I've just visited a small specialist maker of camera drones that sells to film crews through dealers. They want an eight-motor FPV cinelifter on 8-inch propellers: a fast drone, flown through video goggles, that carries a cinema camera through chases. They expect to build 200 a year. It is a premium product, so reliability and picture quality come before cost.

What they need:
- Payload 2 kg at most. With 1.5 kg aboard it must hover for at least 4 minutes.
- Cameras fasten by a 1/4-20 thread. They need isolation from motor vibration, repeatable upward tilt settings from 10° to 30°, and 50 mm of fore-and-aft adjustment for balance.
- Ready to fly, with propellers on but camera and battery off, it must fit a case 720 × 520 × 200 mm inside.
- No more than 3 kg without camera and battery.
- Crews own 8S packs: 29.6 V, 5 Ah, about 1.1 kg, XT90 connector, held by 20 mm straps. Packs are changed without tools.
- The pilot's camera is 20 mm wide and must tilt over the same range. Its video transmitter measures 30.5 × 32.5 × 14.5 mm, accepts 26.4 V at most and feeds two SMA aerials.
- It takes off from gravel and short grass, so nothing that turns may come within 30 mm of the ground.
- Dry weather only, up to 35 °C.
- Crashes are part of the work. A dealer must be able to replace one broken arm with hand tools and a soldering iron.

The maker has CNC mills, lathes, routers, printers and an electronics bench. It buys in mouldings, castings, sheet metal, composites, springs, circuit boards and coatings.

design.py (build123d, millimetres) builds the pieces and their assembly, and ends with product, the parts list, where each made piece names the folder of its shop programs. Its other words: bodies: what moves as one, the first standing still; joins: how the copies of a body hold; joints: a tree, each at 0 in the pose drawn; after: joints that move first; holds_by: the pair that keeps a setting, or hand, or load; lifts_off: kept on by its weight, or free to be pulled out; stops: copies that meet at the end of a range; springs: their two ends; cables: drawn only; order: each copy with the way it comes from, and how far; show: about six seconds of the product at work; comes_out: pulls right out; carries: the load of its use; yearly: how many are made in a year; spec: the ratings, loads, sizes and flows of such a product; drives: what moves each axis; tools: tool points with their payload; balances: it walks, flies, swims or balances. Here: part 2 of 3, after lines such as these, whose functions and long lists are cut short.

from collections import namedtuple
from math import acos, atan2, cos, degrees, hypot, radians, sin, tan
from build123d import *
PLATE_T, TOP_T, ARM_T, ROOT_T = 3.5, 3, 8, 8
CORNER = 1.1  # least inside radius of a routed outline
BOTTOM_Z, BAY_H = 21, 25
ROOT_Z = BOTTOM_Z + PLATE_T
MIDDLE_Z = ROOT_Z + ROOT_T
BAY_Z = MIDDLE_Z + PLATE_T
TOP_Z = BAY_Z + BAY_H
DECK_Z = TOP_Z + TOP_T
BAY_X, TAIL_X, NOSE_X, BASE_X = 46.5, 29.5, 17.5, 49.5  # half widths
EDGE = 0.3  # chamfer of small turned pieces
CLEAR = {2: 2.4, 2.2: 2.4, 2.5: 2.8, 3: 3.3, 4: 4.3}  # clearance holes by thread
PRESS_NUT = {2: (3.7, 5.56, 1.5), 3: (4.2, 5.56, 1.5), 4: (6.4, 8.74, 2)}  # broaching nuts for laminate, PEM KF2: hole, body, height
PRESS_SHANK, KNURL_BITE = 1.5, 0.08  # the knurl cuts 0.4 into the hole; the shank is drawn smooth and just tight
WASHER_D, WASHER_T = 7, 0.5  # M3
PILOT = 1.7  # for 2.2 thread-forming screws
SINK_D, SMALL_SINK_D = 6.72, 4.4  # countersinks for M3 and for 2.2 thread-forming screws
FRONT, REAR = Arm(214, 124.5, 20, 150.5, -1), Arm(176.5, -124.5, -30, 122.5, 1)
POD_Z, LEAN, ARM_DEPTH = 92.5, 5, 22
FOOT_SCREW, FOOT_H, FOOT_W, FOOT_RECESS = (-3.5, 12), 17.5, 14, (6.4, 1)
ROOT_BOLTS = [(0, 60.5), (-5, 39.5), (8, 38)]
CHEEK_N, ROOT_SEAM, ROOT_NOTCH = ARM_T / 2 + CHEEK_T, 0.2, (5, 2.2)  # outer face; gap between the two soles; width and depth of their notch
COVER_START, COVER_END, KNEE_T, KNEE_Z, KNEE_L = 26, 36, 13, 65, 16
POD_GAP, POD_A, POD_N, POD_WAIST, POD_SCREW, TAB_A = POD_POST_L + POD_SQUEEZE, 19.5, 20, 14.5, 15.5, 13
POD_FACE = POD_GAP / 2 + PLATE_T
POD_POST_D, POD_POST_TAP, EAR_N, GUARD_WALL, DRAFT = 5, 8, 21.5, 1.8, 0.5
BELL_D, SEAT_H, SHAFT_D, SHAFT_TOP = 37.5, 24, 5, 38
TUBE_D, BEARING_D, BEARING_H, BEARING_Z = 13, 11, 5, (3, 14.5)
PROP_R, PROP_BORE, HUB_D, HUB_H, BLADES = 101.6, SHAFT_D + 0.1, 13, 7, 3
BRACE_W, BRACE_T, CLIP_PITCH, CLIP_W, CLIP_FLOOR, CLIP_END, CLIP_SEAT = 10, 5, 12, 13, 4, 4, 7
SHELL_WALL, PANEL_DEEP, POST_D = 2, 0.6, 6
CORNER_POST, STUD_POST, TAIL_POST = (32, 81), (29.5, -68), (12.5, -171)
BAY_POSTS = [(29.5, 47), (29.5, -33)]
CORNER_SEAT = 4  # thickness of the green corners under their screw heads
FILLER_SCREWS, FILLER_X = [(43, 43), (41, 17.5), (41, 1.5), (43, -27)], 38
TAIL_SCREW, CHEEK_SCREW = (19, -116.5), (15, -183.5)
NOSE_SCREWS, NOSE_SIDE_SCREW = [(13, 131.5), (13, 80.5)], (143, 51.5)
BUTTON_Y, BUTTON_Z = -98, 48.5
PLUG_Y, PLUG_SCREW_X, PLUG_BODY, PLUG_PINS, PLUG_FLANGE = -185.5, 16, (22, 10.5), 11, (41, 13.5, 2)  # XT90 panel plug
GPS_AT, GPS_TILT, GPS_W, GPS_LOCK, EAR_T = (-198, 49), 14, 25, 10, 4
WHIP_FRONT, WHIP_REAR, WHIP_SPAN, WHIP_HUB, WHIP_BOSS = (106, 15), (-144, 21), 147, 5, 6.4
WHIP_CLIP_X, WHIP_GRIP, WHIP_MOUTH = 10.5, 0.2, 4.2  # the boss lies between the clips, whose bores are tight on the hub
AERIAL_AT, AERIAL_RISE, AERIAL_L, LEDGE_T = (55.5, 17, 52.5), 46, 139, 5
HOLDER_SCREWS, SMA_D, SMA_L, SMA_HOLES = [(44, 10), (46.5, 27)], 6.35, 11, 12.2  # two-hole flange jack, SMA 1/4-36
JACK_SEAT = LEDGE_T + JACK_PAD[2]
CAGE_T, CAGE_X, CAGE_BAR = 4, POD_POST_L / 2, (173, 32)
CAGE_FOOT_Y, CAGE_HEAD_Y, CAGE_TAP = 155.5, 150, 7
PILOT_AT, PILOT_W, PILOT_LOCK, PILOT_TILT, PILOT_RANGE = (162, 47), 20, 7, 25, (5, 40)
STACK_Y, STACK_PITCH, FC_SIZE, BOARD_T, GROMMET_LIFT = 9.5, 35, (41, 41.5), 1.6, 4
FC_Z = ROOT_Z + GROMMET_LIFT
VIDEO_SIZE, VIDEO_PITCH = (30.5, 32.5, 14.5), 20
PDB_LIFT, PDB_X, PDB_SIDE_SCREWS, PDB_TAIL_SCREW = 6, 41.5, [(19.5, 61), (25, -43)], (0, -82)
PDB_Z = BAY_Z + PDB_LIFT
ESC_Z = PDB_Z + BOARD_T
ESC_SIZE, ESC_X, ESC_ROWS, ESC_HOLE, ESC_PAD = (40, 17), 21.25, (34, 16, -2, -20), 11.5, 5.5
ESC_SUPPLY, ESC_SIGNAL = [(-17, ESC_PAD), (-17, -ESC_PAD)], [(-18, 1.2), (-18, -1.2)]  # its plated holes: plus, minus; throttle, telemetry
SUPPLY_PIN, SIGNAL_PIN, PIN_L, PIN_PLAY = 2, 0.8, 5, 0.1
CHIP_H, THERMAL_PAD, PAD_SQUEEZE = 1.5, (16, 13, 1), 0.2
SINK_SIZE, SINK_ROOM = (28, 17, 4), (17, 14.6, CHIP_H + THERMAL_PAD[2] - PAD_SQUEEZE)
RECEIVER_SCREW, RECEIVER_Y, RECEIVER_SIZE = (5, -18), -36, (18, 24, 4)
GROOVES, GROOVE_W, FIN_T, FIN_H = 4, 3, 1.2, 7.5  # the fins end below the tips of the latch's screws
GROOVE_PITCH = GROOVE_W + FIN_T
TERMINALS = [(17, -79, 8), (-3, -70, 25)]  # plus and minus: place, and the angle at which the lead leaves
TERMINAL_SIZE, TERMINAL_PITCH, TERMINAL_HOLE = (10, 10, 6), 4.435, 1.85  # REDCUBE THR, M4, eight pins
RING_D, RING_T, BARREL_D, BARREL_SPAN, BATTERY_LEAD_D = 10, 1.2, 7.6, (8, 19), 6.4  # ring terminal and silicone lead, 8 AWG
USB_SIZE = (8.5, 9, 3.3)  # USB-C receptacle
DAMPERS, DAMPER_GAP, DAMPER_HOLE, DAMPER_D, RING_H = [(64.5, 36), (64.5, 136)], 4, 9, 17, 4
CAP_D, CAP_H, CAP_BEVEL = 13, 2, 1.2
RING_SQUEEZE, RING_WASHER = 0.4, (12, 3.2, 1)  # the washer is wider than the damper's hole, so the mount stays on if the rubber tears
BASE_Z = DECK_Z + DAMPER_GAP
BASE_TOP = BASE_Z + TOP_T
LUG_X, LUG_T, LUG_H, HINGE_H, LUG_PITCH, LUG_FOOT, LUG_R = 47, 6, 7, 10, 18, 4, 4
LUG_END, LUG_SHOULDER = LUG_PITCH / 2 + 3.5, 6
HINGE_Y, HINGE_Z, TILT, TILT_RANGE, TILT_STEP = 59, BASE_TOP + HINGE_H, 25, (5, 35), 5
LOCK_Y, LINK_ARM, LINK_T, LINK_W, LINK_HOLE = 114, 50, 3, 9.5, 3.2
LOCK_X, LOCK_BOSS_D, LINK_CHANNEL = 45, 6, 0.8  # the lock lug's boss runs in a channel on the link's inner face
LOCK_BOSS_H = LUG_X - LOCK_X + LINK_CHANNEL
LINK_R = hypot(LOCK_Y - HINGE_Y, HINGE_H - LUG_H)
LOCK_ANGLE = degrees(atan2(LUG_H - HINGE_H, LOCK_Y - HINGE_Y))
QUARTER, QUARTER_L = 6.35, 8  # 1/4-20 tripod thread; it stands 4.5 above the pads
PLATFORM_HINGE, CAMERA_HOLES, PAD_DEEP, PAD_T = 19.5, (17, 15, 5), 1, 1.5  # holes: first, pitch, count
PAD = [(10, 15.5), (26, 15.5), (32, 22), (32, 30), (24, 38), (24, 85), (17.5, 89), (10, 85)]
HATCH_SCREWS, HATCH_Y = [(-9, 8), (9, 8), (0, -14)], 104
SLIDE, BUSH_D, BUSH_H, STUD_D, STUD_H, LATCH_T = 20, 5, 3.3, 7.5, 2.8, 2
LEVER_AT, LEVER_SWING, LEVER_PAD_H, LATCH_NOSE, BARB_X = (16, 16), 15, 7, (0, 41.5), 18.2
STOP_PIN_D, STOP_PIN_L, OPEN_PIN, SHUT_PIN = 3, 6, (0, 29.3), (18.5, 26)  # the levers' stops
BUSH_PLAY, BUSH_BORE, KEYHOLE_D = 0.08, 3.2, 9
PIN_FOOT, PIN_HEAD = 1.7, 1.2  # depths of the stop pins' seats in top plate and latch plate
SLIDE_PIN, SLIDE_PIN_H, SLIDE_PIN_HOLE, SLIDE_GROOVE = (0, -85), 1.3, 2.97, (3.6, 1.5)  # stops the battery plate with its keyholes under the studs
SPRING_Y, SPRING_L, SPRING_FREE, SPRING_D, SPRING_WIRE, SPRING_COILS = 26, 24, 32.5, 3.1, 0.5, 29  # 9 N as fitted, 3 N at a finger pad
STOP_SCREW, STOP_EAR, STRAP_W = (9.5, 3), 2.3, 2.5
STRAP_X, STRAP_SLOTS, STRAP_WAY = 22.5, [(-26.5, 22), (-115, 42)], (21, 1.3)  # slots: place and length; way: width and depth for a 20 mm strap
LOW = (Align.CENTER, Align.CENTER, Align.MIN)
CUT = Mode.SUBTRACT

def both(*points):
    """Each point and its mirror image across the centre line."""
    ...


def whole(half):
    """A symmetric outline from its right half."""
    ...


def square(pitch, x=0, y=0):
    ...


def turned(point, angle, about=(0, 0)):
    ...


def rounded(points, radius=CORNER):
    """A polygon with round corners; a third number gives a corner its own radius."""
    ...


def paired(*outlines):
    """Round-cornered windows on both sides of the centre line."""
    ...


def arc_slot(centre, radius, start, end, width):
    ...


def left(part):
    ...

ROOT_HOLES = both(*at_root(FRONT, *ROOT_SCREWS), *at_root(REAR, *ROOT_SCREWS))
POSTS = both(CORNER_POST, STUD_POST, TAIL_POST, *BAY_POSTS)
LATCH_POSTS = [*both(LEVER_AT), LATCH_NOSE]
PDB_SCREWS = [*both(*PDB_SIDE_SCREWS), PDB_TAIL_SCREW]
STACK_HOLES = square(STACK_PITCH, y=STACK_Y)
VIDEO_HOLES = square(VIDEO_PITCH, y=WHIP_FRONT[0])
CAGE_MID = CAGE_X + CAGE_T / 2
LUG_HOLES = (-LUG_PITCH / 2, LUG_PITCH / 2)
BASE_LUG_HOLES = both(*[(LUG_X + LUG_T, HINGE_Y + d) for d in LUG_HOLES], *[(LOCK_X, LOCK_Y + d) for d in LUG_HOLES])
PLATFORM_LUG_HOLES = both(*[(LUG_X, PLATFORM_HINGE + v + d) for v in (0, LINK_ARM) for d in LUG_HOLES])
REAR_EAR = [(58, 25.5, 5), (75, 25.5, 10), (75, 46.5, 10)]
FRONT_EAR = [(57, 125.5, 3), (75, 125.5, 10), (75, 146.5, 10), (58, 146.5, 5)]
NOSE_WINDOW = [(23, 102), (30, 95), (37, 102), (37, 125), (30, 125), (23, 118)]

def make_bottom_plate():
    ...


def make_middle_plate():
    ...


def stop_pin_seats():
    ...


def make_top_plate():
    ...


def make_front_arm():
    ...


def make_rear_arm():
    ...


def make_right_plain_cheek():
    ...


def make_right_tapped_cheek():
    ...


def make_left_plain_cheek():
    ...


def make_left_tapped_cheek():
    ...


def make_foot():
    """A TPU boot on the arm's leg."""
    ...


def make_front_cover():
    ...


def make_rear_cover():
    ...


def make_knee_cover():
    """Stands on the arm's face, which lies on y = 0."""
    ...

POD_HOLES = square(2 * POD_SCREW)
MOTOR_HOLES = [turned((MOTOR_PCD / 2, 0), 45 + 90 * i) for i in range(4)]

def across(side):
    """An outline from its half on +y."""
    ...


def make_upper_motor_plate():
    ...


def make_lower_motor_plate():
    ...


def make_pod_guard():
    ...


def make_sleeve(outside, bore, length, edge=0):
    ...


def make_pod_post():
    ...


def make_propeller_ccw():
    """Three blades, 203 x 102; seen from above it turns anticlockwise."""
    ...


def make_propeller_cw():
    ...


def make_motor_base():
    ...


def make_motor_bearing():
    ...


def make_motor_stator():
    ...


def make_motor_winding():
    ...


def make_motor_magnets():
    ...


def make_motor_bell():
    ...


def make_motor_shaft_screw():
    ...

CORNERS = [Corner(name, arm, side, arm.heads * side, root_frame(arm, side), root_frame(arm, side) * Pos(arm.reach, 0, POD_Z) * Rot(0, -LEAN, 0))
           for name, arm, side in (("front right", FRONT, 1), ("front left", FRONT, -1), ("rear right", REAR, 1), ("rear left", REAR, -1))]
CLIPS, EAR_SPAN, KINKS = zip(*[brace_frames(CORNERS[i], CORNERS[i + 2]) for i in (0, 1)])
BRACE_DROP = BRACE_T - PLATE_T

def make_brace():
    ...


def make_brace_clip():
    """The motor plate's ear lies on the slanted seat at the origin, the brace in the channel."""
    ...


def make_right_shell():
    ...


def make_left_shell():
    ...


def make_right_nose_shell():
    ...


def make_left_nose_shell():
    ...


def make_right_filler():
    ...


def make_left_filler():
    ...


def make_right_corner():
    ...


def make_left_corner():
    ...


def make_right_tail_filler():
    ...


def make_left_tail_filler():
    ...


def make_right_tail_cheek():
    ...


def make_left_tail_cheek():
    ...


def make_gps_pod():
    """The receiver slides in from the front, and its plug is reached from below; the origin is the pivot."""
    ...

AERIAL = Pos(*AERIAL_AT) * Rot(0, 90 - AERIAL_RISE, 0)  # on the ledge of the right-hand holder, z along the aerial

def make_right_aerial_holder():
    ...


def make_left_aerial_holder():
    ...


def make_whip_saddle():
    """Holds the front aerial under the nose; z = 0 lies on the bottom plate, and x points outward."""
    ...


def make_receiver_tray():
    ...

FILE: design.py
# ---------------------------------------------------------------- Pilot camera cage
def make_right_cage():
    """Lies with its inner face up: x points aft from the craft's origin line, y is the height."""
    def aft(points):
        return [(-p[0], *p[1:]) for p in points]
    (pivot,), swing = aft([PILOT_AT]), [270 - angle for angle in reversed(PILOT_RANGE)]
    outline = [(139, 46), (139, TOP_Z), (158, TOP_Z), (168, 56), (177.5, 38), (177, 29), (171, ROOT_Z), (150, ROOT_Z), (147, 30), (147, 41)]
    with BuildPart() as cage:
        with BuildSketch():
            add(rounded(aft(outline), 1.6))
            add(rounded(aft([(150.5, 35), (157, 35), (156.5, 46), (159, 55), (150.5, 51)])), mode=CUT)
        extrude(amount=CAGE_T)
        with BuildSketch(Plane.XY.offset(CAGE_T)):
            add(rounded(aft([(159, 50), (165, 50), (170, 42), (168, 37), (159, 37)]), 1.6))
        extrude(amount=CAGE_X - PILOT_W / 2)  # pad that bears on the camera
        extrude(arc_slot(pivot, PILOT_LOCK, *swing, 2.1), 10, mode=CUT)
        with Locations(pivot):
            Hole(2.1 / 2)
        with Locations(*aft([CAGE_BAR])):
            Hole(CLEAR[3] / 2)
        with Locations(*aft([NOSE_SIDE_SCREW])):
            Hole(2 / 2)  # tapped M2
        with Locations(Location((-CAGE_FOOT_Y, ROOT_Z, CAGE_T / 2), (-90, 0, 0)), Location((-CAGE_HEAD_Y, TOP_Z, CAGE_T / 2), (90, 0, 0))):
            Cylinder(2 / 2, CAGE_TAP, align=LOW, mode=CUT)
    return cage.part


def make_left_cage():
    return left(make_right_cage())


def make_pilot_camera():
    """The origin is its pivot; it looks along y."""
    with BuildPart() as camera:
        with Locations((0, -1.5, -PILOT_LOCK / 2)):
            Box(PILOT_W, 13, 21)
        fillet(camera.edges().filter_by(Axis.Y), 2)
        with Locations(Location((0, 5, -PILOT_LOCK / 2), (-90, 0, 0))):
            Cone(8, 7.2, 6, align=LOW)
            with Locations((0, 0, 5.4)):
                Cylinder(5.5, 1, align=LOW, mode=CUT)  # lens
        with Locations(*[Location((side * PILOT_W / 2, 0, z), (0, 90 * side, 0)) for side in (1, -1) for z in (0, -PILOT_LOCK)]):
            Hole(2 / 2, 3.5)
    return camera.part


# ---------------------------------------------------------------- Damped base, tilt mount and platform
def make_damped_base():
    half = [(40, 47, 3), *REAR_EAR, (57.5, 46.5, 3), (57.5, 74, 3), (BASE_X, 84, 3), (BASE_X, 120, 3), *FRONT_EAR, (53, 143, 3), (22, 143), (14, 134)]
    with BuildPart() as base:
        with BuildSketch():
            add(rounded(whole(half)))
            add(paired(NOSE_WINDOW, [(10, 58), (33, 58), (33, 74), (22, 84), (10, 74)]), mode=CUT)
            with Locations(*both(*DAMPERS)):
                Circle(DAMPER_HOLE / 2, mode=CUT)
        extrude(amount=TOP_T)
        with Locations(*BASE_LUG_HOLES):
            Hole(CLEAR[3] / 2)
        with Locations(*[(x, HATCH_Y + y) for x, y in HATCH_SCREWS]):
            Hole(CLEAR[2] / 2)
    return base.part


def make_hatch_cap():
    with BuildPart() as cap:
        extrude(rounded(whole([(4, -20), (9, -15), (10, -4), (16, 4), (16, 12), (12, 16)]), 0), 7, taper=10)
        with BuildSketch():
            Circle(7)
        extrude(amount=5.5, mode=CUT)
        with Locations(*HATCH_SCREWS):
            Cylinder(PILOT / 2, 5.7, align=LOW, mode=CUT)
    return cap.part


def make_damper():
    """A silicone barrel with a spigot in each plate; z = 0 is its middle."""
    half = DAMPER_GAP / 2
    with BuildPart() as damper:
        with BuildSketch(Plane.XZ):
            with BuildLine():
                Polyline((DAMPER_D / 2 - 1, half), (DAMPER_HOLE / 2, half), (DAMPER_HOLE / 2 - 0.1, half + TOP_T), (1.65, half + TOP_T),
                         (1.6, 0), (1.65, -half - TOP_T), (DAMPER_HOLE / 2 - 0.1, -half - TOP_T), (DAMPER_HOLE / 2, -half), (DAMPER_D / 2 - 1, -half))
                ThreePointArc((DAMPER_D / 2 - 1, -half), (DAMPER_D / 2, 0), (DAMPER_D / 2 - 1, half))
            make_face()
        revolve(axis=Axis.Z)
    return damper.part


def make_rebound_ring():
    return make_sleeve(CAP_D, CLEAR[3], RING_H)


def make_damper_cap():
    with BuildPart() as cap:
        Cylinder(CAP_D / 2, CAP_H, align=LOW)
        chamfer(cap.edges().sort_by(Axis.Z)[-1], CAP_BEVEL)
        Hole(CLEAR[3] / 2)
    return cap.part


def make_lug(height, hole, shoulder):
    """Stands on y = 0; its flanks rise from the shoulders and touch the round of the eye."""
    rise = height - shoulder[1]
    apex = height + LUG_R / sin(acos(LUG_R / hypot(shoulder[0], rise)) - atan2(rise, shoulder[0]))
    half = [(LUG_END, 0, 0.5), *[(LUG_END, LUG_FOOT)] * (shoulder[0] < LUG_END), (*shoulder, 1.6)]
    with BuildPart() as lug:
        extrude(rounded([*half, (0, apex, LUG_R), *whole(half)[len(half):]]), LUG_T / 2, both=True)
        with Locations((0, height)):
            Hole(hole / 2)
        with Locations(*[Location((d, 0, 0), (90, 0, 0)) for d in LUG_HOLES]):
            Hole(3 / 2)  # tapped M3
    return lug.part


def make_tilt_lug():
    return make_lug(LUG_H, 3, (LUG_SHOULDER, LUG_FOOT))


def make_hinge_lug():
    return make_lug(HINGE_H, 3.2, (LUG_END, 3))


def make_lock_lug():
    with BuildPart() as lug:
        add(make_tilt_lug())
        with Locations((0, LUG_H, LUG_T / 2)):
            add(make_sleeve(LOCK_BOSS_D, 3, LOCK_BOSS_H))  # tapped M3
    return lug.part


LINK_STATIONS = [LOCK_ANGLE - tilt for tilt in range(TILT_RANGE[0], TILT_RANGE[1] + 1, TILT_STEP)]


def make_left_tilt_link():
    """The origin is the platform's hinge and x runs along the platform; the lock screw passes through one hole of the row, and the channel's ends stop the swing while it is out."""
    inner, outer, low, high = LINK_R - LINK_W / 2, LINK_R + LINK_W / 2, LINK_STATIONS[-1], LINK_STATIONS[0]
    with BuildPart() as link:
        with BuildSketch():
            with BuildLine():
                back = ThreePointArc(turned((outer, 0), low), turned((outer, 0), (low + high) / 2), turned((outer, 0), high))
                eye = ThreePointArc((LINK_ARM + 4, 2), (LINK_ARM - 1, 4.4), (LINK_ARM - 4.5, 0))
                belly = ThreePointArc(turned((inner, 0), high - 8), turned((inner, 0), (low + high) / 2), turned((inner, 0), low))
                Line(back @ 1, eye @ 0)
                Line(eye @ 1, belly @ 0)
                ThreePointArc(belly @ 1, turned((LINK_R, -LINK_W / 2), low), back @ 0)
            make_face()
        extrude(amount=LINK_T / 2, both=True)
        with BuildSketch(Plane.XY.offset(LINK_T / 2)):
            add(arc_slot((0, 0), LINK_R, low, high, LOCK_BOSS_D + 0.3))
        extrude(amount=-LINK_CHANNEL, mode=CUT)
        with Locations(*[turned((LINK_R, 0), angle) for angle in LINK_STATIONS]):
            Hole(LINK_HOLE / 2)
        with Locations((LINK_ARM, 0)):
            Hole(3.1 / 2)
    return link.part


def make_right_tilt_link():
    return mirror(make_left_tilt_link(), Plane.XY)


def make_platform():
    half = [(55.5, 0), (55.5, 25), (46.5, 35), (46.5, 49), (55.5, 58), (55.5, 101), (29.5, 101), (29.5, 133), (16, 141)]
    windows = [[(30, 49), (35.5, 44.5), (35.5, 61), (40.5, 66), (40.5, 83), (30, 83)], [(9.5, 99), (14, 96), (18.5, 99), (18.5, 111), (16, 112.5), (9.5, 109)],
               [(9.5, 120), (13, 119.5), (18.5, 123), (18.5, 130), (14, 133.5), (9.5, 133)]]
    first, pitch, count = CAMERA_HOLES
    with BuildPart() as platform:
        with BuildSketch():
            add(rounded(whole(half)))
            add(paired(*windows), mode=CUT)
            with Locations(*both((22.5, 9))):
                SlotOverall(26, STRAP_W, mode=CUT)
            with Locations(*both((39.5, 92.5))):
                SlotOverall(22, STRAP_W, mode=CUT)
            with Locations(*both((24.5, 117.5))):
                SlotOverall(22, 3, rotation=90, mode=CUT)
        extrude(amount=TOP_T)
        with BuildSketch(Plane.XY.offset(TOP_T)):
            add(paired(PAD))
        extrude(amount=-PAD_DEEP, mode=CUT)
        with Locations(*[(0, first + i * pitch) for i in range(count)]):
            Hole(6.5 / 2)  # for the camera's 1/4-20 screw
        with Locations(*[(x, y, TOP_T) for x, y in PLATFORM_LUG_HOLES]):
            CounterSinkHole(CLEAR[3] / 2, SINK_D / 2, counter_sink_angle=90)  # the heads lie flush, so that the camera sits on the pads
    return platform.part


def make_platform_pad():
    with BuildPart() as pad:
        with BuildSketch():
            add(rounded(PAD))
            offset(amount=-0.3)
        extrude(amount=PAD_T / 2, both=True)
    return pad.part


def make_camera_screw():
    """1/4-20 tripod screw; its head bears on z = 0 from below."""
    with BuildPart() as screw:
        with BuildSketch(Plane.XZ):
            Polygon((0, -3.5), (5.5, -3.5), (7, -2), (7, 0), (2, 0), (2, TOP_T), (QUARTER / 2, TOP_T), (QUARTER / 2, QUARTER_L - 0.6), (2.6, QUARTER_L), (0, QUARTER_L), align=None)
        revolve(axis=Axis.Z)
        with Locations((0, 0, -3.5)):
            Box(16, 2, 3.6, mode=CUT)  # coin slot
        with BuildLine(Plane.XY.offset(-1.1)) as bow:
            FilletPolyline((0, 6), (9, 6), (13, 0), (9, -6), (0, -6), radius=4)
        with BuildSketch(Plane.YZ):
            with Locations((6, -1.1)):
                Circle(0.8)
        sweep(path=bow.line)  # D-ring, folded flat
    return screw.part


def make_o_ring():
    """Keeps the camera screw in its hole"""
    with BuildPart() as ring:
        Torus(2.75, 0.75)
    return ring.part


# ---------------------------------------------------------------- Battery deck
def strap_ways():
    """Under the battery plate, so that its straps pass over the deck"""
    with BuildSketch() as ways:
        with Locations(*[(0, y) for y, _ in STRAP_SLOTS]):
            RectangleRounded(2 * STRAP_X, STRAP_WAY[0], CORNER)
    return ways.sketch


def slide_groove():
    """Under the battery plate; its front end meets the slide pin"""
    width, reach = SLIDE_GROOVE[0], SLIDE + STOP_PIN_D / 2
    with BuildSketch() as groove:
        with Locations((SLIDE_PIN[0], SLIDE_PIN[1] + (reach - width / 2) / 2)):
            SlotOverall(reach + width / 2, width, rotation=90)
    return groove.sketch


def make_battery_plate():
    half = [(19, -155), (25, -160), (TAIL_X, -158), (TAIL_X, -86), (38.5, -78), (38.5, -46), (30.5, -40), (30.5, -12), (18.5, -8), (18.5, -4.5),
            (14.4, -1), (14.4, 2.1), (BARB_X, 2.1, 0.4), (BARB_X, 3.2), (14.8, 10), (9.5, 10), (6, 17)]  # the barb's long ramp opens the levers
    windows = [[(8.5, -49), (17, -49), (17, -60), (11.5, -68), (8.5, -68)], [(8.5, -81), (12, -78.5), (19, -78.5), (19, -84), (13.5, -89), (13.5, -107), (8.5, -110)],
               [(8.5, -126), (11.5, -124), (15, -126), (15, -144), (8.5, -144)]]
    x, y = STUD_POST
    with BuildPart() as plate:
        with BuildSketch():
            add(rounded(whole(half)))
            add([*paired(*windows), rounded(whole([(7.5, -19), (7.5, -38), (3, -44)]))], mode=CUT)
            for middle, length in STRAP_SLOTS:
                with Locations(*both((STRAP_X, middle))):
                    SlotOverall(length, STRAP_W, rotation=90, mode=CUT)
            with Locations(*both((x, y + SLIDE / 2))):
                SlotCenterToCenter(SLIDE, BUSH_D + 0.2, rotation=90, mode=CUT)
            with Locations(*both((x, y + SLIDE))):
                Circle(KEYHOLE_D / 2, mode=CUT)  # the stud's head passes here, and the plate lifts off
        extrude(amount=TOP_T)
        extrude(strap_ways(), STRAP_WAY[1], mode=CUT)
        extrude(slide_groove(), SLIDE_GROOVE[1], mode=CUT)
        with Locations(*both(STOP_SCREW)):
            Hole(2 / 2)  # tapped M2
    return plate.part


def make_battery_stop():
    with BuildPart() as stop:
        with BuildSketch():
            RectangleRounded(2 * STOP_SCREW[0] + 5, 8, 1)
        extrude(amount=STOP_EAR)
        with BuildSketch():
            RectangleRounded(2 * STOP_SCREW[0] - 4.6, 8, 1)
        extrude(amount=5)
        with Locations(*both((STOP_SCREW[0], 0))):
            Hole(CLEAR[2] / 2)
    return stop.part


def make_latch_plate():
    with BuildPart() as plate:
        with BuildSketch():
            add(rounded(whole([(9, 12.5), (12, 10), (20, 10), (22, 13), (22, 27), (9, 37.5), (5, 45.5)]), 2))
            with Locations((0, 19.5)):
                SlotOverall(15, STRAP_W, mode=CUT)
        extrude(amount=LATCH_T)
        extrude(stop_pin_seats(), PIN_HEAD, mode=CUT)
        with Locations(LATCH_NOSE, *both(LEVER_AT)):
            Hole(CLEAR[3] / 2)
    return plate.part


def make_right_lever():
    """Finger pad outboard, hook behind the pivot, and a tail that guides the spring and swings between the two stop pins."""
    horn = [turned((STOP_PIN_D / 2, OPEN_PIN[1] + d), -LEVER_SWING, LEVER_AT) for d in (2.5, -2.7)]
    seat, half, back = SPRING_L / 2, SPRING_D / 2 + 0.2, SHUT_PIN[0] - STOP_PIN_D / 2
    pad = [(34, -8), (39, -8), (39, 0), (36, 3), (34, 1)]
    outline = [(18.5, 11), (18.5, 1.8), (15.6, 1.8, 0.4), (15.6, 0.5, 0.4), (19.5, -3), (23, -3), (24, 3), (30, 3), (34, -1), *pad[:3], (31, 8), (25, 12), (22, 19.5), (back, 22), (back, 28.5), (10, 35.5),
               (*horn[0], 0.4), (*horn[1], 0.4), (seat, SPRING_Y + half, 0), (seat, SPRING_Y - half, 0), (3.5, SPRING_Y - half, 0.4), (3.5, 22, 0.4), (11, 20.5), (11.5, 13), (14, 11)]
    with BuildPart() as lever:
        with BuildSketch():
            add(rounded(outline))
            with Locations((seat - CORNER + 0.05, SPRING_Y + half - 0.2), (seat - CORNER + 0.05, SPRING_Y - half + 0.2)):
                Circle(CORNER, mode=CUT)
        extrude(amount=TOP_T)
        extrude(rounded(pad), LEVER_PAD_H)
        with Locations(LEVER_AT):
            Hole(BUSH_D / 2)
    return lever.part


def make_left_lever():
    return left(make_right_lever())


def make_deck_bush():
    return make_sleeve(BUSH_D - BUSH_PLAY, BUSH_BORE, BUSH_H)


def make_stud_head():
    with BuildPart() as head:
        Cylinder(STUD_D / 2, STUD_H, align=LOW)
        chamfer(head.edges().sort_by(Axis.Z)[0], EDGE)  # lead-in for the keyhole
        with Locations((0, 0, STUD_H)):
            CounterSinkHole(BUSH_BORE / 2, SINK_D / 2, counter_sink_angle=90)
    return head.part


def make_latch_spring():
    return make_sleeve(SPRING_D, SPRING_D - 2 * SPRING_WIRE, SPRING_L)


# ---------------------------------------------------------------- Boards and bought electronics
PDB_OUTLINE = whole([(23.7, -86), (23.7, -59), (25.7, -57), (PDB_X, -57), (PDB_X, 43), (25.5, 43), (25.5, 64), (23.5, 66)])
ESC_PLACES = [(side, y) for y in ESC_ROWS for side in (1, -1)]


def on_controller(place, *points):
    """Points of a speed controller, in plan; the left-hand controllers are turned half round, and their pins with them."""
    side, row = place
    return [(side * (ESC_X + x), row + side * y) for x, y in points]


ESC_SCREWS, SUPPLY_PINS, SIGNAL_PINS = [[spot for place in ESC_PLACES for spot in on_controller(place, *points)] for points in (both((ESC_HOLE, 0)), ESC_SUPPLY, ESC_SIGNAL)]
TERMINAL_PINS = [(i * TERMINAL_PITCH, j * TERMINAL_PITCH) for i in (-1, 0, 1) for j in (-1, 0, 1) if i or j]
PDB_POST_HOLE, FC_HOLE, PDB_BUTTON, PDB_RIBBON = 8, 4, (-16, -81), (0, 62.5)
VOLTS, STEADY_AMPS = 29.6, 90
RIBBON_NETS = ["VBAT", "VBAT", "GND", "GND", *[f"M{i + 1}" for i in range(8)], "TELEMETRY", "CURRENT", "GND"]
RIBBON_ANGLE = 180  # of both its sockets, so that the ribbon joins like pins without a twist
# Sockets on the flight controller, from its middle
FC_RIBBON, FC_VIDEO, FC_GPS, FC_RECEIVER, FC_USB = (0, -10.5), (0, 17.5), (-6, -17.5), (6, -17.5), (-17.3, -0.5)


def make_distribution_board():
    with BuildPart() as board:
        extrude(rounded(PDB_OUTLINE, 0), BOARD_T)
        with Locations(*both(BAY_POSTS[1])):
            Hole(PDB_POST_HOLE / 2)
        with Locations(*PDB_SCREWS):
            Hole(3.2 / 2)
        with Locations(*ESC_SCREWS):
            Hole(PRESS_NUT[2][0] / 2)
        with Locations(*[spot[:2] for spot in TERMINALS]):
            Hole(CLEAR[4] / 2)
            with Locations(*TERMINAL_PINS):
                Hole(TERMINAL_HOLE / 2)
        for points, pin in ((SUPPLY_PINS, SUPPLY_PIN), (SIGNAL_PINS, SIGNAL_PIN)):
            with Locations(*points):
                Hole((pin + PIN_PLAY) / 2)
    return board.part


def make_flight_controller():
    with BuildPart() as board:
        with BuildSketch():
            RectangleRounded(*FC_SIZE, 2)
        extrude(amount=BOARD_T)
        with Locations(*square(STACK_PITCH)):
            Hole(FC_HOLE / 2)
    return board.part


def make_grommet():
    with BuildPart() as grommet:
        with BuildSketch(Plane.XZ):
            top = GROMMET_LIFT + BOARD_T
            Polygon((1.5, 0), (2.7, 0), (2.7, GROMMET_LIFT), (FC_HOLE / 2, GROMMET_LIFT), (FC_HOLE / 2, top), (2.7, top), (2.7, top + 2), (1.5, top + 2), align=None)
        revolve(axis=Axis.Z)
    return grommet.part


def make_speed_controller():
    """Its -x end drops over four pins and is soldered from above; the phase pads lie on its +x end, and six transistors between."""
    with BuildPart() as esc:
        with BuildSketch():
            RectangleRounded(*ESC_SIZE, 1)
        extrude(amount=BOARD_T)
        with Locations((0, 0, BOARD_T)):
            with GridLocations(5.3, 6.6, 3, 2):
                Box(4.9, 6, CHIP_H, align=LOW)
            with Locations((-15.7, 0)):
                Box(3, 3, 0.9, align=LOW)  # processor
        for points, d in ((both((ESC_HOLE, 0)), CLEAR[2]), (ESC_SUPPLY, SUPPLY_PIN + PIN_PLAY), (ESC_SIGNAL, SIGNAL_PIN + PIN_PLAY)):
            with Locations(*points):
                Hole(d / 2)
    return esc.part


def make_controller_cover():
    length, width, high = SINK_SIZE
    with BuildPart() as cover:
        with BuildSketch():
            RectangleRounded(length, width, 1.5)
        extrude(amount=high)
        with BuildSketch():
            RectangleRounded(*SINK_ROOM[:2], 1.6)
        extrude(amount=SINK_ROOM[2], mode=CUT)
        with BuildSketch(Plane.XY.offset(high)):
            with GridLocations(GROOVE_PITCH, 0, GROOVES + 1, 1):
                Rectangle(FIN_T, width)
        extrude(amount=FIN_H)  # fins, in line with the air that passes from nose to tail
        with Locations(*both((ESC_HOLE, 0))):
            Hole(CLEAR[2] / 2)
    return cover.part


def make_thermal_pad():
    with BuildPart() as pad:
        Box(*THERMAL_PAD, align=LOW)
    return pad.part


def make_board_terminal():
    with BuildPart() as terminal:
        Box(*TERMINAL_SIZE, align=LOW)
        with BuildSketch():
            with Locations(*TERMINAL_PINS):
                Rectangle(1.1, 1.1)
        extrude(amount=-2.5)
        Hole(4 / 2)
    return terminal.part


def make_ring_terminal():
    """Its eye lies on z = 0, and its sleeved barrel points to -y."""
    start, end = BARREL_SPAN
    with BuildPart() as terminal:
        with BuildSketch():
            Circle(RING_D / 2)
            Rectangle(6, start + 1, align=(Align.CENTER, Align.MAX))
            Circle(CLEAR[4] / 2, mode=CUT)
        extrude(amount=RING_T)
        with Locations(Location((0, -start, BARREL_D / 2), (90, 0, 0))):
            Cylinder(BARREL_D / 2, end - start, align=LOW)
            with Locations((0, 0, end - start)):
                Hole(BATTERY_LEAD_D / 2, 3)
    return terminal.part


def make_video_unit():
    with BuildPart() as unit:
        Box(*VIDEO_SIZE, align=LOW)
        chamfer(unit.edges().filter_by(Axis.Y), 0.8)
        with Locations(*[(side * VIDEO_SIZE[0] / 2, 0, z) for side in (1, -1) for z in (5, 9)]):
            Box(1.2, 20, 1.5, mode=CUT)
        with Locations(*square(VIDEO_PITCH)):
            Cylinder(2 / 2, 4, align=LOW, mode=CUT)
    return unit.part


def make_module(length, width, high):
    """A board with its shield or patch aerial."""
    with BuildPart() as module:
        Box(length, width, 1, align=LOW)
        Box(length - 3, width - 3, high, align=LOW)
    return module.part


def make_usb_socket():
    with BuildPart() as socket:
        with BuildSketch(Plane.YZ):
            RectangleRounded(*USB_SIZE[1:], 1.2)
        extrude(amount=USB_SIZE[0])
        with BuildSketch(Plane.YZ):
            RectangleRounded(8.34, 2.56, 1.1)
            Rectangle(6.7, 0.7, mode=CUT)
        extrude(amount=6.2, mode=CUT)
    return socket.part

def make_battery_plug():
    """XT90 panel plug, male; its flange lies on z = 0."""
    with BuildPart() as plug:
        with BuildSketch():
            RectangleRounded(*PLUG_FLANGE[:2], 1)
        extrude(amount=PLUG_FLANGE[2])
        chamfer(plug.edges().group_by(Axis.Z)[-1], 0.7)
        with BuildSketch():
            RectangleRounded(*PLUG_BODY, 1.5)
        extrude(amount=-17)
        with BuildSketch(Plane.XY.offset(PLUG_FLANGE[2])):
            add(rounded(across([(10, 2), (8, 4), (-10, 4)]), 0.5))
        extrude(amount=-13, mode=CUT)
        with Locations(*both((PLUG_PINS / 2, 0))):
            Hole(4.5 / 2)
        with Locations(*both((PLUG_SCREW_X, 0, PLUG_FLANGE[2]))):
            CounterSinkHole(CLEAR[3] / 2, SINK_D / 2, counter_sink_angle=90)
    return plug.part


def make_plug_pin():
    with BuildPart() as pin:
        with Locations((0, 0, -23)):
            Cylinder(4.5 / 2, 23.5, align=LOW)
        chamfer(pin.edges().sort_by(Axis.Z)[-1], 0.4)
        with Locations((0, 0, 0.5)):
            Hole(1.3, 6)
    return pin.part


# The bought power button
SWITCH_BARREL = 16  # barrel thread, major diameter
SWITCH_HEAD = 18  # head diameter
SWITCH_HEAD_H = 2  # head height
SWITCH_BUTTON = 12  # button diameter
SWITCH_RAISE = 0.3  # how far the button stands above the head
SWITCH_TRAVEL = 2.5  # button travel
SWITCH_THREAD_L = 15  # threaded length behind the panel's front
SWITCH_DEPTH = 26  # depth behind the panel's front, without the tabs
SWITCH_TABS = [[-4.0, 0], [0, 0], [4.0, 0]]  # tabs' places, x and y
SWITCH_TAB_L = 7  # tab length
SWITCH_NUT = 18  # nut across flats
SWITCH_PANEL = 2  # panel thickness for which the nut is drawn
SWITCH_RING = []  # diameter of the light ring, on lit sizes


def make_switch_body():
    with BuildPart() as body:
        with Locations((0, 0, SWITCH_HEAD_H / 2)):
            Cylinder(SWITCH_HEAD / 2, SWITCH_HEAD_H)
        chamfer(body.edges().sort_by(Axis.Z)[-1], 0.8)
        with Locations((0, 0, -SWITCH_THREAD_L / 2)):
            Cylinder(SWITCH_BARREL / 2, SWITCH_THREAD_L)
        with Locations((0, 0, -SWITCH_DEPTH / 2)):
            Cylinder(SWITCH_BARREL / 2 - 1, SWITCH_DEPTH)  # plastic switch block
        with Locations(*[(x, y, -SWITCH_DEPTH - SWITCH_TAB_L / 2) for x, y in SWITCH_TABS]):
            Box(0.5, 2.2 if SWITCH_BARREL < 14 else 2.8, SWITCH_TAB_L)
        with Locations(*[Location((x, y, -SWITCH_DEPTH - SWITCH_TAB_L + 2), (0, 90, 0)) for x, y in SWITCH_TABS]):
            Cylinder(0.6, 1, mode=Mode.SUBTRACT)
        for ring in SWITCH_RING:  # light ring round the button
            with Locations((0, 0, SWITCH_HEAD_H)):
                Cylinder(ring / 2, 0.5, mode=Mode.SUBTRACT)
        with Locations((0, 0, SWITCH_HEAD_H - 2.6 - SWITCH_TRAVEL)):
            Cylinder(SWITCH_BUTTON / 2 + 0.1, 9, align=(Align.CENTER, Align.CENTER, Align.MIN), mode=Mode.SUBTRACT)
    return body.part


def make_switch_button():
    with BuildPart() as button:
        with Locations((0, 0, SWITCH_HEAD_H - 2.5)):
            Cylinder(SWITCH_BUTTON / 2, 2.5 + SWITCH_RAISE, align=(Align.CENTER, Align.CENTER, Align.MIN))
        fillet(button.edges().sort_by(Axis.Z)[-1], 0.25)
        with BuildSketch(Plane.XY.offset(SWITCH_HEAD_H + SWITCH_RAISE)):
            Circle(4.4)
            Circle(3.6, mode=Mode.SUBTRACT)
        extrude(amount=-0.3, mode=Mode.SUBTRACT)  # ring in its face
    return button.part


def make_switch_nut():
    with BuildPart() as nut:
        with BuildSketch(Plane.XY.offset(-SWITCH_PANEL)):
            RegularPolygon(SWITCH_NUT / 2, 6, major_radius=False)
            Circle(SWITCH_BARREL / 2 + 0.04, mode=Mode.SUBTRACT)
        extrude(amount=-3)
    return nut.part


def make_sma_jack():
    """Its flange lies under z = 0."""
    with BuildPart() as jack:
        with BuildSketch():
            SlotOverall(16.5, 6.6, rotation=90)
        extrude(amount=-1.6)
        Cylinder(SMA_D / 2, SMA_L, align=LOW)
        with Locations((0, 0, -5)):
            Cylinder(1.6, 5, align=LOW)
        with Locations((0, SMA_HOLES / 2), (0, -SMA_HOLES / 2)):
            Hole(CLEAR[2] / 2)
    return jack.part


def make_aerial_nut():
    with BuildPart() as nut:
        with BuildSketch(Plane.XY.offset(1)):
            RegularPolygon(4, 6, major_radius=False)
        extrude(amount=8)
        Cylinder(SMA_D / 2, SMA_L - JACK_SEAT, align=LOW, mode=CUT)
    return nut.part


def make_video_aerial():
    with BuildPart() as aerial:
        with BuildSketch(Plane.XZ):
            Polygon((0, 9), (3.2, 9), (2.9, 20), (1.8, 27), (1.6, AERIAL_L - 16), (5, AERIAL_L - 14), (6.2, AERIAL_L - 12.5), (6.2, AERIAL_L - 1), (5.2, AERIAL_L),
                    (3, AERIAL_L), (2.4, AERIAL_L - 0.6), (0, AERIAL_L - 0.6), align=None)
        revolve(axis=Axis.Z)
    return aerial.part


def make_whip():
    """T dipole of the control link, along x."""
    end, boss = WHIP_SPAN / 2, WHIP_CLIP_X - 0.2
    with BuildPart() as whip:
        with BuildSketch():
            Polygon(*whole([(end, 0), (end, 0.8), (end - 2, 1.5), (end - 9, 1.5), (end - 11, 0.6), (20, 0.6), (16, WHIP_HUB / 2), (boss, WHIP_HUB / 2), (boss, WHIP_BOSS / 2)]), align=None)
        revolve(axis=Axis.X)
    return whip.part


# ---------------------------------------------------------------- Standard fasteners
def make_button_screw(d, length):
    head, high = {2: (4, 1.6), 2.2: (4.2, 1.8), 3: (5.7, 1.65), 4: (7.6, 2.2)}[d]
    with BuildPart() as screw:
        with BuildSketch(Plane.XZ):
            with BuildLine():
                point = (0.8 * d, 0.2) if d == 2.2 else (0.12 * d, 0.38 * d)
                Polyline((0.4 * d, high), (0, high), (0, -length), (point[1], -length), (d / 2, point[0] - length), (d / 2, 0), (head / 2, 0), (head / 2, 0.2 * high))
                RadiusArc((head / 2, 0.2 * high), (0.4 * d, high), -head / 2)
            make_face()
        revolve(axis=Axis.Z)
        with BuildSketch(Plane.XY.offset(high)):
            if d < 3:
                Rectangle(0.9 * d, 0.5)
                Rectangle(0.5, 0.9 * d)
            else:
                RegularPolygon({3: 1, 4: 1.25}[d], 6, major_radius=False)
        extrude(amount=-0.6 * high, mode=CUT)
    return screw.part


def make_sunk_screw(d, length):
    head = {2.2: SMALL_SINK_D, 3: SINK_D}[d]
    with BuildPart() as screw:
        with BuildSketch(Plane.XZ):
            Polygon((0, 0), (0, -length), (0.4 * d, -length), (d / 2, 0.1 * d - length), (d / 2, (d - head) / 2), (head / 2, 0), align=None)
        revolve(axis=Axis.Z)
        with BuildSketch():
            RegularPolygon(d / 3, 6, major_radius=False)
        extrude(amount=-0.37 * d, mode=CUT)
    return screw.part


def make_nut(d, flats, high, collar=0, flange=0):
    with BuildPart() as nut:
        with BuildSketch():
            RegularPolygon(flats / 2, 6, major_radius=False)
        extrude(amount=high)
        if collar:
            with Locations((0, 0, high)):
                Cone(flats * 0.47, flats * 0.4, collar, align=LOW)
        if flange:
            Cone(flange / 2, flange / 2 - 0.8, 1.2, align=LOW)
        Hole(d / 2)
    return nut.part


def make_press_nut(d):
    hole, body, high = PRESS_NUT[d]
    with BuildPart() as nut:
        Cylinder(body / 2, high, align=LOW)
        with Locations((0, 0, -PRESS_SHANK)):
            Cylinder((hole + KNURL_BITE) / 2, PRESS_SHANK, align=LOW)
        Hole(d / 2)
    return nut.part


def make_pin(d, length):
    with BuildPart() as pin:
        Cylinder(d / 2, length, align=LOW)
        chamfer(pin.edges().filter_by(GeomType.CIRCLE), d / 10)
    return pin.part


# ---------------------------------------------------------------- Places
FLIP, UPRIGHT, SIDEWAYS = Rot(180, 0, 0), Rot(90, 0, 0), Plane.YZ.location
SIDES = (1, -1)


def above(points, z):
    """Screws put in from above, and whatever stands on z."""
    return [Pos(x, y, z) for x, y in points]


def below(points, z):
    return [Pos(x, y, z) * FLIP for x, y in points]


def outside(x, y, z):
    """Screws put in from the right and from the left."""
    return [Pos(side * x, y, z) * Rot(0, 90 * side, 0) for side in SIDES]


def on_arm_face(corner, t, z, n):
    return corner.root * Pos(t, corner.heads * n, z) * Rot(-90 * corner.heads, 0, 0)


MOTORS = [c.pod * turn * Pos(0, 0, POD_FACE) for c in CORNERS for turn in (Rot(), FLIP)]
ROTOR_NAMES = [f"{c.name} {level} rotor" for c in CORNERS for level in ("upper", "lower")]
SPINS = (-1, 1, 1, -1, 1, -1, -1, 1)  # 1: anticlockwise from above
BLADE_ANGLES = (115, 23, -18, 2, 51, 71, -75, -52)
PROPS = [c.pod * Pos(0, 0, z) for c in CORNERS for z in (POD_FACE + SEAT_H, -POD_FACE - SEAT_H - HUB_H)]
PROPS = [place * Rot(0, 0, angle) for place, angle in zip(PROPS, BLADE_ANGLES)]
EARS = [c.pod * Pos(0, c.heads * EAR_N, POD_FACE) for c in CORNERS]
CLIP_PLACES = [CLIPS[side][end] for end in (0, 1) for side in (0, 1)]
HINGE = Pos(0, HINGE_Y, HINGE_Z) * Rot(TILT, 0, 0)
PLATFORM = HINGE * Pos(0, -PLATFORM_HINGE, LUG_H)
CAMERA_SEAT = PLATFORM * Pos(0, CAMERA_HOLES[0] + CAMERA_HOLES[1] * (CAMERA_HOLES[2] - 1))
PILOT_PLACE = Pos(0, *PILOT_AT) * Rot(PILOT_TILT, 0, 0)
GPS_PLACE = Pos(0, *GPS_AT) * Rot(GPS_TILT, 0, 0)
AERIALS = [AERIAL, Pos(-AERIAL_AT[0], *AERIAL_AT[1:]) * Rot(0, AERIAL_RISE - 90, 0)]
BUTTON_PLACE = Pos(-TAIL_X, BUTTON_Y, BUTTON_Z) * Rot(0, -90, 0)
ESCS = [Pos(side * ESC_X, y, ESC_Z) * Rot(0, 0, 90 - 90 * side) for side, y in ESC_PLACES]
LINK_X = LUG_X + LUG_T / 2 + LINK_T / 2
LATCH_Z, SPRING_Z = DECK_Z + BUSH_H, DECK_Z + BUSH_H / 2
RING_Z = TOP_Z - RING_H
LOCKS = outside(LINK_X + LINK_T / 2, LOCK_Y, BASE_TOP + LUG_H)
RINGS = [Pos(x, y, ESC_Z + TERMINAL_SIZE[2]) * Rot(0, 0, angle) for x, y, angle in TERMINALS]
HANDS = {1: "Left", -1: "Right"}  # of a cheek, looking out along its arm


def cheek_places(hand, tapped):
    return [c.root * UPRIGHT for c in CORNERS if HANDS[-c.heads if tapped else c.heads] == hand]


def cover_places(arm):
    return [c.pod * turn * Pos(COVER_START - arm.reach, 0, ARM_DEPTH / 2) * SIDEWAYS for c in CORNERS if c.arm is arm for turn in (Rot(), FLIP)]


if __name__ == "__main__":
    screw = {size: make_button_screw(*size) for size in ((2, 5), (2, 6), (2, 8), (2, 10), (2.2, 8), (2.2, 9.5), (3, 6), (3, 8), (3, 10), (3, 12), (3, 14), (3, 16), (3, 18), (3, 22),
                                                         (4, 6), (4, 18), (4, 20))}
    sunk = {size: make_sunk_screw(*size) for size in ((2.2, 9.5), (3, 8), (3, 14))}
    lock_nut, prop_nut, press_nut = make_nut(3, 5.5, 2.4, collar=1.6), make_nut(5, 8, 4.4, collar=1.6, flange=11.5), {d: make_press_nut(d) for d in PRESS_NUT}
    front_arm, rear_arm, foot = make_front_arm(), make_rear_arm(), make_foot()
    right_plain, left_plain, right_tapped, left_tapped = make_right_plain_cheek(), make_left_plain_cheek(), make_right_tapped_cheek(), make_left_tapped_cheek()
    front_cover, rear_cover, knee_cover, brace, clip = make_front_cover(), make_rear_cover(), make_knee_cover(), make_brace(), make_brace_clip()
    upper_plate, lower_plate, guard, pod_post = make_upper_motor_plate(), make_lower_motor_plate(), make_pod_guard(), make_pod_post()
    motor_base, bearing, stator, winding = make_motor_base(), make_motor_bearing(), make_motor_stator(), make_motor_winding()
    magnets, bell, shaft_screw, prop_ccw, prop_cw = make_motor_magnets(), make_motor_bell(), make_motor_shaft_screw(), make_propeller_ccw(), make_propeller_cw()
    post, spacer, washer, wide_washer = make_sleeve(POST_D, 3, BAY_H), make_sleeve(6, 3.2, PDB_LIFT), make_sleeve(WASHER_D, 3.2, WASHER_T), make_sleeve(*RING_WASHER)
    small_washer, large_washer, stop_pin = make_sleeve(5, 2.2, WASHER_T), make_sleeve(9, CLEAR[4], WASHER_T), make_pin(STOP_PIN_D, STOP_PIN_L)
    supply_pin, signal_pin, thermal_pad, terminal, ring_terminal = make_pin(SUPPLY_PIN, PIN_L), make_pin(SIGNAL_PIN, PIN_L), make_thermal_pad(), make_board_terminal(), make_ring_terminal()
    damper, ring, damper_cap, tilt_lug, hinge_lug, lock_lug, pad = make_damper(), make_rebound_ring(), make_damper_cap(), make_tilt_lug(), make_hinge_lug(), make_lock_lug(), make_platform_pad()
    bush, stud_head, grommet, esc, esc_cover, plug_pin = make_deck_bush(), make_stud_head(), make_grommet(), make_speed_controller(), make_controller_cover(), make_plug_pin()
    jack, aerial_nut, aerial, whip, saddle = make_sma_jack(), make_aerial_nut(), make_video_aerial(), make_whip(), make_whip_saddle()

    assembly = Compound(children=[
        Pos(0, 0, BOTTOM_Z) * make_bottom_plate(),  # Bottom plate-1
        Pos(0, 0, MIDDLE_Z) * make_middle_plate(),  # Middle plate-1
        Pos(0, 0, TOP_Z) * make_top_plate(),  # Top plate-1
        *[place * post for place in above(POSTS, BAY_Z)],  # Body post
        *[place * screw[3, 10] for place in below(both(TAIL_POST, *BAY_POSTS), MIDDLE_Z)],  # Post screw
        *[place * screw[3, 14] for place in below(both(CORNER_POST, STUD_POST), MIDDLE_Z - CORNER_SEAT)],  # Corner screw
        *[place * sunk[3, 8] for place in above(both(CORNER_POST, TAIL_POST, *BAY_POSTS), DECK_Z)],  # Deck screw
        *[place * screw[3, 18] for place in below(both(TAIL_SCREW), BOTTOM_Z)],  # Tail screw
        *[place * press_nut[3] for place in [*above(both(TAIL_SCREW), BAY_Z), *below(PDB_SCREWS, MIDDLE_Z)]],  # Middle press nut
        *[place * press_nut[3] for place in below([*LATCH_POSTS, *both((PLUG_SCREW_X, PLUG_Y))], TOP_Z)],  # Top press nut
        # Arms
        *[c.root * UPRIGHT * front_arm for c in CORNERS[:2]],  # Front arm
        *[c.root * UPRIGHT * rear_arm for c in CORNERS[2:]],  # Rear arm
        *[place * right_plain for place in cheek_places("Right", False)],  # Right plain cheek
        *[place * left_plain for place in cheek_places("Left", False)],  # Left plain cheek
        *[place * right_tapped for place in cheek_places("Right", True)],  # Right tapped cheek
        *[place * left_tapped for place in cheek_places("Left", True)],  # Left tapped cheek
        *[on_arm_face(c, t, z, CHEEK_N) * screw[4, 20] for c in CORNERS for t, z in ROOT_BOLTS],  # Arm bolt
        *[place * screw[4, 18] for place in below(ROOT_HOLES, BOTTOM_Z)],  # Root screw
        *[place * press_nut[4] for place in above(ROOT_HOLES, BAY_Z)],  # Root press nut
        *[c.root * foot for c in CORNERS],  # Foot
        *[on_arm_face(c, *FOOT_SCREW, FOOT_W / 2 - FOOT_RECESS[1]) * screw[3, 12] for c in CORNERS],  # Foot screw
        *[place * front_cover for place in cover_places(FRONT)],  # Front wire cover
        *[place * rear_cover for place in cover_places(REAR)],  # Rear wire cover
        *[c.root * Pos(KNEE_T, c.heads * ARM_T / 2, KNEE_Z) * Rot(0, 0, 90 - 90 * c.heads) * knee_cover for c in CORNERS],  # Knee wire cover
        # Pods
        *[c.pod * Pos(0, 0, POD_GAP / 2) * Rot(0, 0, 90 - 90 * c.heads) * upper_plate for c in CORNERS],  # Upper motor plate
        *[c.pod * Pos(0, 0, -POD_FACE) * lower_plate for c in CORNERS],  # Lower motor plate
        *[c.pod * Pos(0, 0, -POD_GAP / 2) * guard for c in CORNERS],  # Pod guard
        *[c.pod * place * pod_post for c in CORNERS for place in above(POD_HOLES, -POD_GAP / 2)],  # Pod post
        Pos(-CAGE_X, *CAGE_BAR) * Rot(0, 90, 0) * pod_post,  # Pod post
        *[motor * place * screw[3, 10] for motor in MOTORS for place in above(POD_HOLES, 0)],  # Pod screw
        *[motor * place * screw[3, 8] for motor in MOTORS for place in below(MOTOR_HOLES, -PLATE_T)],  # Motor screw
        *[motor * motor_base for motor in MOTORS],  # Motor base
        *[motor * Pos(0, 0, z) * bearing for motor in MOTORS for z in BEARING_Z],  # Motor bearing
        *[motor * stator for motor in MOTORS],  # Motor stator
        *[motor * winding for motor in MOTORS],  # Motor winding
        *[motor * magnets for motor in MOTORS],  # Motor magnet ring
        *[motor * bell for motor in MOTORS],  # Motor bell
        *[motor * shaft_screw for motor in MOTORS],  # Motor shaft screw
        *[place * prop_ccw for place, spin in zip(PROPS, SPINS) if spin > 0],  # Propeller CCW
        *[place * prop_cw for place, spin in zip(PROPS, SPINS) if spin < 0],  # Propeller CW
        *[motor * Pos(0, 0, SEAT_H + HUB_H) * prop_nut for motor in MOTORS],  # Propeller nut
        *[place * clip for place in CLIP_PLACES],  # Brace clip
        *[ends[0] * Pos(EAR_SPAN[0] / 2, 0, -BRACE_DROP) * brace for ends in CLIPS],  # Brace
        *[place * screw[3, 8] for place in [*EARS, *[end * Pos(CLIP_PITCH, 0, PLATE_T) for end in CLIP_PLACES]]],  # Brace screw
        # Shells and trim
        Pos(0, 0, BAY_Z) * make_right_shell(),  # Right shell-1
        Pos(0, 0, BAY_Z) * make_left_shell(),  # Left shell-1
        Pos(0, 0, ROOT_Z) * make_right_nose_shell(),  # Right nose shell-1
        Pos(0, 0, ROOT_Z) * make_left_nose_shell(),  # Left nose shell-1
        Pos(0, 0, ROOT_Z) * make_right_filler(),  # Right filler-1
        Pos(0, 0, ROOT_Z) * make_left_filler(),  # Left filler-1
        Pos(0, 0, ROOT_Z) * make_right_corner(),  # Right corner-1
        Pos(0, 0, ROOT_Z) * make_left_corner(),  # Left corner-1
        Pos(0, 0, ROOT_Z) * make_right_tail_filler(),  # Right tail filler-1
        Pos(0, 0, ROOT_Z) * make_left_tail_filler(),  # Left tail filler-1
        Pos(0, 0, BAY_Z) * make_right_tail_cheek(),  # Right tail cheek-1
        Pos(0, 0, BAY_Z) * make_left_tail_cheek(),  # Left tail cheek-1
        *[place * screw[2.2, 9.5] for place in [*below(both(*FILLER_SCREWS, *NOSE_SCREWS), BOTTOM_Z), *below(both(CHEEK_SCREW), MIDDLE_Z)]],  # Trim screw
        GPS_PLACE * make_gps_pod(),  # Satellite pod-1
        GPS_PLACE * Pos(0, -8, 4.5) * make_module(18, 18, 4.5),  # Satellite receiver-1
        *[GPS_PLACE * place * screw[2.2, 9.5] for y in (0, -GPS_LOCK) for place in outside(GPS_W / 2 + EAR_T, y, 0)],  # Satellite pod screw
        # Pilot camera
        Plane((CAGE_X + CAGE_T, 0, 0), (0, -1, 0), (-1, 0, 0)).location * make_right_cage(),  # Right cage plate-1
        Plane((-CAGE_X - CAGE_T, 0, 0), (0, 1, 0), (1, 0, 0)).location * make_left_cage(),  # Left cage plate-1
        *[place * screw[3, 10] for place in outside(CAGE_X + CAGE_T, *CAGE_BAR)],  # Cage bar screw
        *[place * screw[2, 8] for place in [*below(both((CAGE_MID, CAGE_FOOT_Y)), BOTTOM_Z), *above(both((CAGE_MID, CAGE_HEAD_Y)), DECK_Z)]],  # Cage screw
        *[place * screw[2, 6] for place in outside(NOSE_X, *NOSE_SIDE_SCREW)],  # Nose screw
        PILOT_PLACE * make_pilot_camera(),  # Pilot camera-1
        *[PILOT_PLACE * place * small_washer for z in (0, -PILOT_LOCK) for place in outside(CAGE_X + CAGE_T, 0, z)],  # Pilot spring washer
        *[PILOT_PLACE * place * screw[2, 8] for z in (0, -PILOT_LOCK) for place in outside(CAGE_X + CAGE_T + WASHER_T, 0, z)],  # Pilot camera screw
        # Electronics
        Pos(0, STACK_Y, FC_Z) * make_flight_controller(),  # Flight controller-1
        *[place * grommet for place in above(STACK_HOLES, ROOT_Z)],  # Grommet
        *[place * screw[3, 16] for place in below(STACK_HOLES, BOTTOM_Z)],  # Stack screw
        *[place * lock_nut for place in above(STACK_HOLES, FC_Z + BOARD_T + 2)],  # Stack nut
        Pos(0, 0, PDB_Z) * make_distribution_board(),  # Distribution board-1
        *[place * spacer for place in above(PDB_SCREWS, BAY_Z)],  # Board spacer
        *[place * screw[3, 14] for place in above(PDB_SCREWS, ESC_Z)],  # Board screw
        *[place * press_nut[2] for place in below(ESC_SCREWS, PDB_Z)],  # Board press nut
        *[place * supply_pin for place in above(SUPPLY_PINS, ESC_Z - PIN_L / 2)],  # Supply pin
        *[place * signal_pin for place in above(SIGNAL_PINS, ESC_Z - PIN_L / 2)],  # Signal pin
        *[place * esc for place in ESCS],  # Speed controller
        *[place * Pos(0, 0, BOARD_T + CHIP_H) * thermal_pad for place in ESCS],  # Thermal pad
        *[place * Pos(0, 0, BOARD_T) * esc_cover for place in ESCS],  # Controller cover
        *[place * screw[2, 10] for place in above(ESC_SCREWS, ESC_Z + BOARD_T + SINK_SIZE[2])],  # Controller screw
        *[Pos(x, y, ESC_Z) * terminal for x, y, _ in TERMINALS],  # Board terminal
        *[place * ring_terminal for place in RINGS],  # Ring terminal
        *[place * Pos(0, 0, RING_T) * large_washer for place in RINGS],  # Terminal spring washer
        *[place * Pos(0, 0, RING_T + WASHER_T) * screw[4, 6] for place in RINGS],  # Terminal screw
        Pos(0, WHIP_FRONT[0], ROOT_Z) * make_video_unit(),  # Video unit-1
        *[Pos(side * VIDEO_PITCH / 2, WHIP_FRONT[0], BOTTOM_Z) * Rot(0, 0, 90 - 90 * side) * saddle for side in SIDES],  # Aerial saddle
        *[place * screw[2, 8] for place in below(VIDEO_HOLES, BOTTOM_Z - 2)],  # Video unit screw
        *[Pos(0, *at) * whip for at in (WHIP_FRONT, WHIP_REAR)],  # Control aerial
        Pos(0, 0, ROOT_Z) * make_receiver_tray(),  # Receiver tray-1
        Pos(0, RECEIVER_Y, ROOT_Z + 1) * make_module(*RECEIVER_SIZE),  # Control receiver-1
        *[place * screw[2.2, 8] for place in below(both(RECEIVER_SCREW), BOTTOM_Z)],  # Tray screw
        Pos(-BAY_X, STACK_Y, ROOT_Z + ROOT_T / 2) * make_usb_socket(),  # USB socket-1
        Pos(0, PLUG_Y, DECK_Z) * make_battery_plug(),  # Battery plug-1
        *[place * plug_pin for place in above(both((PLUG_PINS / 2, PLUG_Y)), DECK_Z)],  # Battery plug pin
        *[place * sunk[3, 8] for place in above(both((PLUG_SCREW_X, PLUG_Y)), DECK_Z + PLUG_FLANGE[2])],  # Plug screw
        BUTTON_PLACE * make_switch_body(),  # Power button body-1
        BUTTON_PLACE * make_switch_button(),  # Power button-1
        BUTTON_PLACE * make_switch_nut(),  # Power button nut-1
        Pos(0, 0, TOP_Z) * make_right_aerial_holder(),  # Right aerial holder-1
        Pos(0, 0, TOP_Z) * make_left_aerial_holder(),  # Left aerial holder-1
        *[place * sunk[2.2, 9.5] for place in above(both(*HOLDER_SCREWS), DECK_Z)],  # Holder screw
        *[place * Pos(0, 0, -JACK_SEAT) * jack for place in AERIALS],  # Aerial jack
        *[place * hole * screw[2.2, 8] for place in AERIALS for hole in below([(0, SMA_HOLES / 2), (0, -SMA_HOLES / 2)], -JACK_SEAT - 1.6)],  # Jack screw
        *[place * aerial_nut for place in AERIALS],  # Video aerial nut
        *[place * aerial for place in AERIALS],  # Video aerial
        # Camera mount
        Pos(0, 0, BASE_Z) * make_damped_base(),  # Damped base-1
        *[place * damper for place in above(both(*DAMPERS), DECK_Z + DAMPER_GAP / 2)],  # Damper
        *[place * ring for place in above(both(*DAMPERS), RING_Z)],  # Rebound ring
        *[place * damper_cap for place in above(both(*DAMPERS), BASE_TOP)],  # Damper cap
        *[place * screw[3, 22] for place in above(both(*DAMPERS), BASE_TOP + CAP_H)],  # Damper screw
        *[place * wide_washer for place in below(both(*DAMPERS), RING_Z + RING_SQUEEZE)],  # Damper washer
        *[place * lock_nut for place in below(both(*DAMPERS), RING_Z + RING_SQUEEZE - RING_WASHER[2])],  # Damper nut
        Pos(0, HATCH_Y, BASE_TOP) * make_hatch_cap(),  # Hatch cap-1
        *[Pos(0, HATCH_Y) * place * screw[2.2, 8] for place in below(HATCH_SCREWS, BASE_Z)],  # Hatch screw
        *[place * SIDEWAYS * hinge_lug for place in above(both((LUG_X + LUG_T, HINGE_Y)), BASE_TOP)],  # Hinge lug
        *[Pos(side * LOCK_X, LOCK_Y, BASE_TOP) * Rot(0, 0, 90 - 90 * side) * SIDEWAYS * lock_lug for side in SIDES],  # Lock lug
        *[HINGE * place * SIDEWAYS * tilt_lug for place in below(both((LUG_X, 0), (LUG_X, LINK_ARM)), LUG_H)],  # Tilt lug
        *[place * screw[3, 6] for place in below(BASE_LUG_HOLES, BASE_Z)],  # Lug screw
        *[PLATFORM * place * sunk[3, 8] for place in above(PLATFORM_LUG_HOLES, TOP_T)],  # Platform screw
        *[place * screw[3, 12] for place in outside(LUG_X + 1.5 * LUG_T + WASHER_T, HINGE_Y, HINGE_Z)],  # Hinge screw
        HINGE * Pos(LINK_X, 0) * SIDEWAYS * make_right_tilt_link(),  # Right tilt link-1
        HINGE * Pos(-LINK_X, 0) * SIDEWAYS * make_left_tilt_link(),  # Left tilt link-1
        *[HINGE * place * screw[3, 10] for place in outside(LINK_X + LINK_T / 2 + WASHER_T, LINK_ARM, 0)],  # Link screw
        *[place * Pos(0, 0, WASHER_T) * screw[3, 10] for place in LOCKS],  # Tilt lock screw
        *[place * washer for place in outside(LUG_X + 1.5 * LUG_T, HINGE_Y, HINGE_Z)],  # Hinge spring washer
        *[HINGE * place * washer for place in outside(LINK_X + LINK_T / 2, LINK_ARM, 0)],  # Washer
        *[place * washer for place in LOCKS],  # Lock spring washer
        PLATFORM * make_platform(),  # Platform-1
        *[PLATFORM * Pos(0, 0, TOP_T - PAD_DEEP + PAD_T / 2) * Rot(0, turn, 0) * pad for turn in (0, 180)],  # Platform pad
        CAMERA_SEAT * make_camera_screw(),  # Camera screw-1
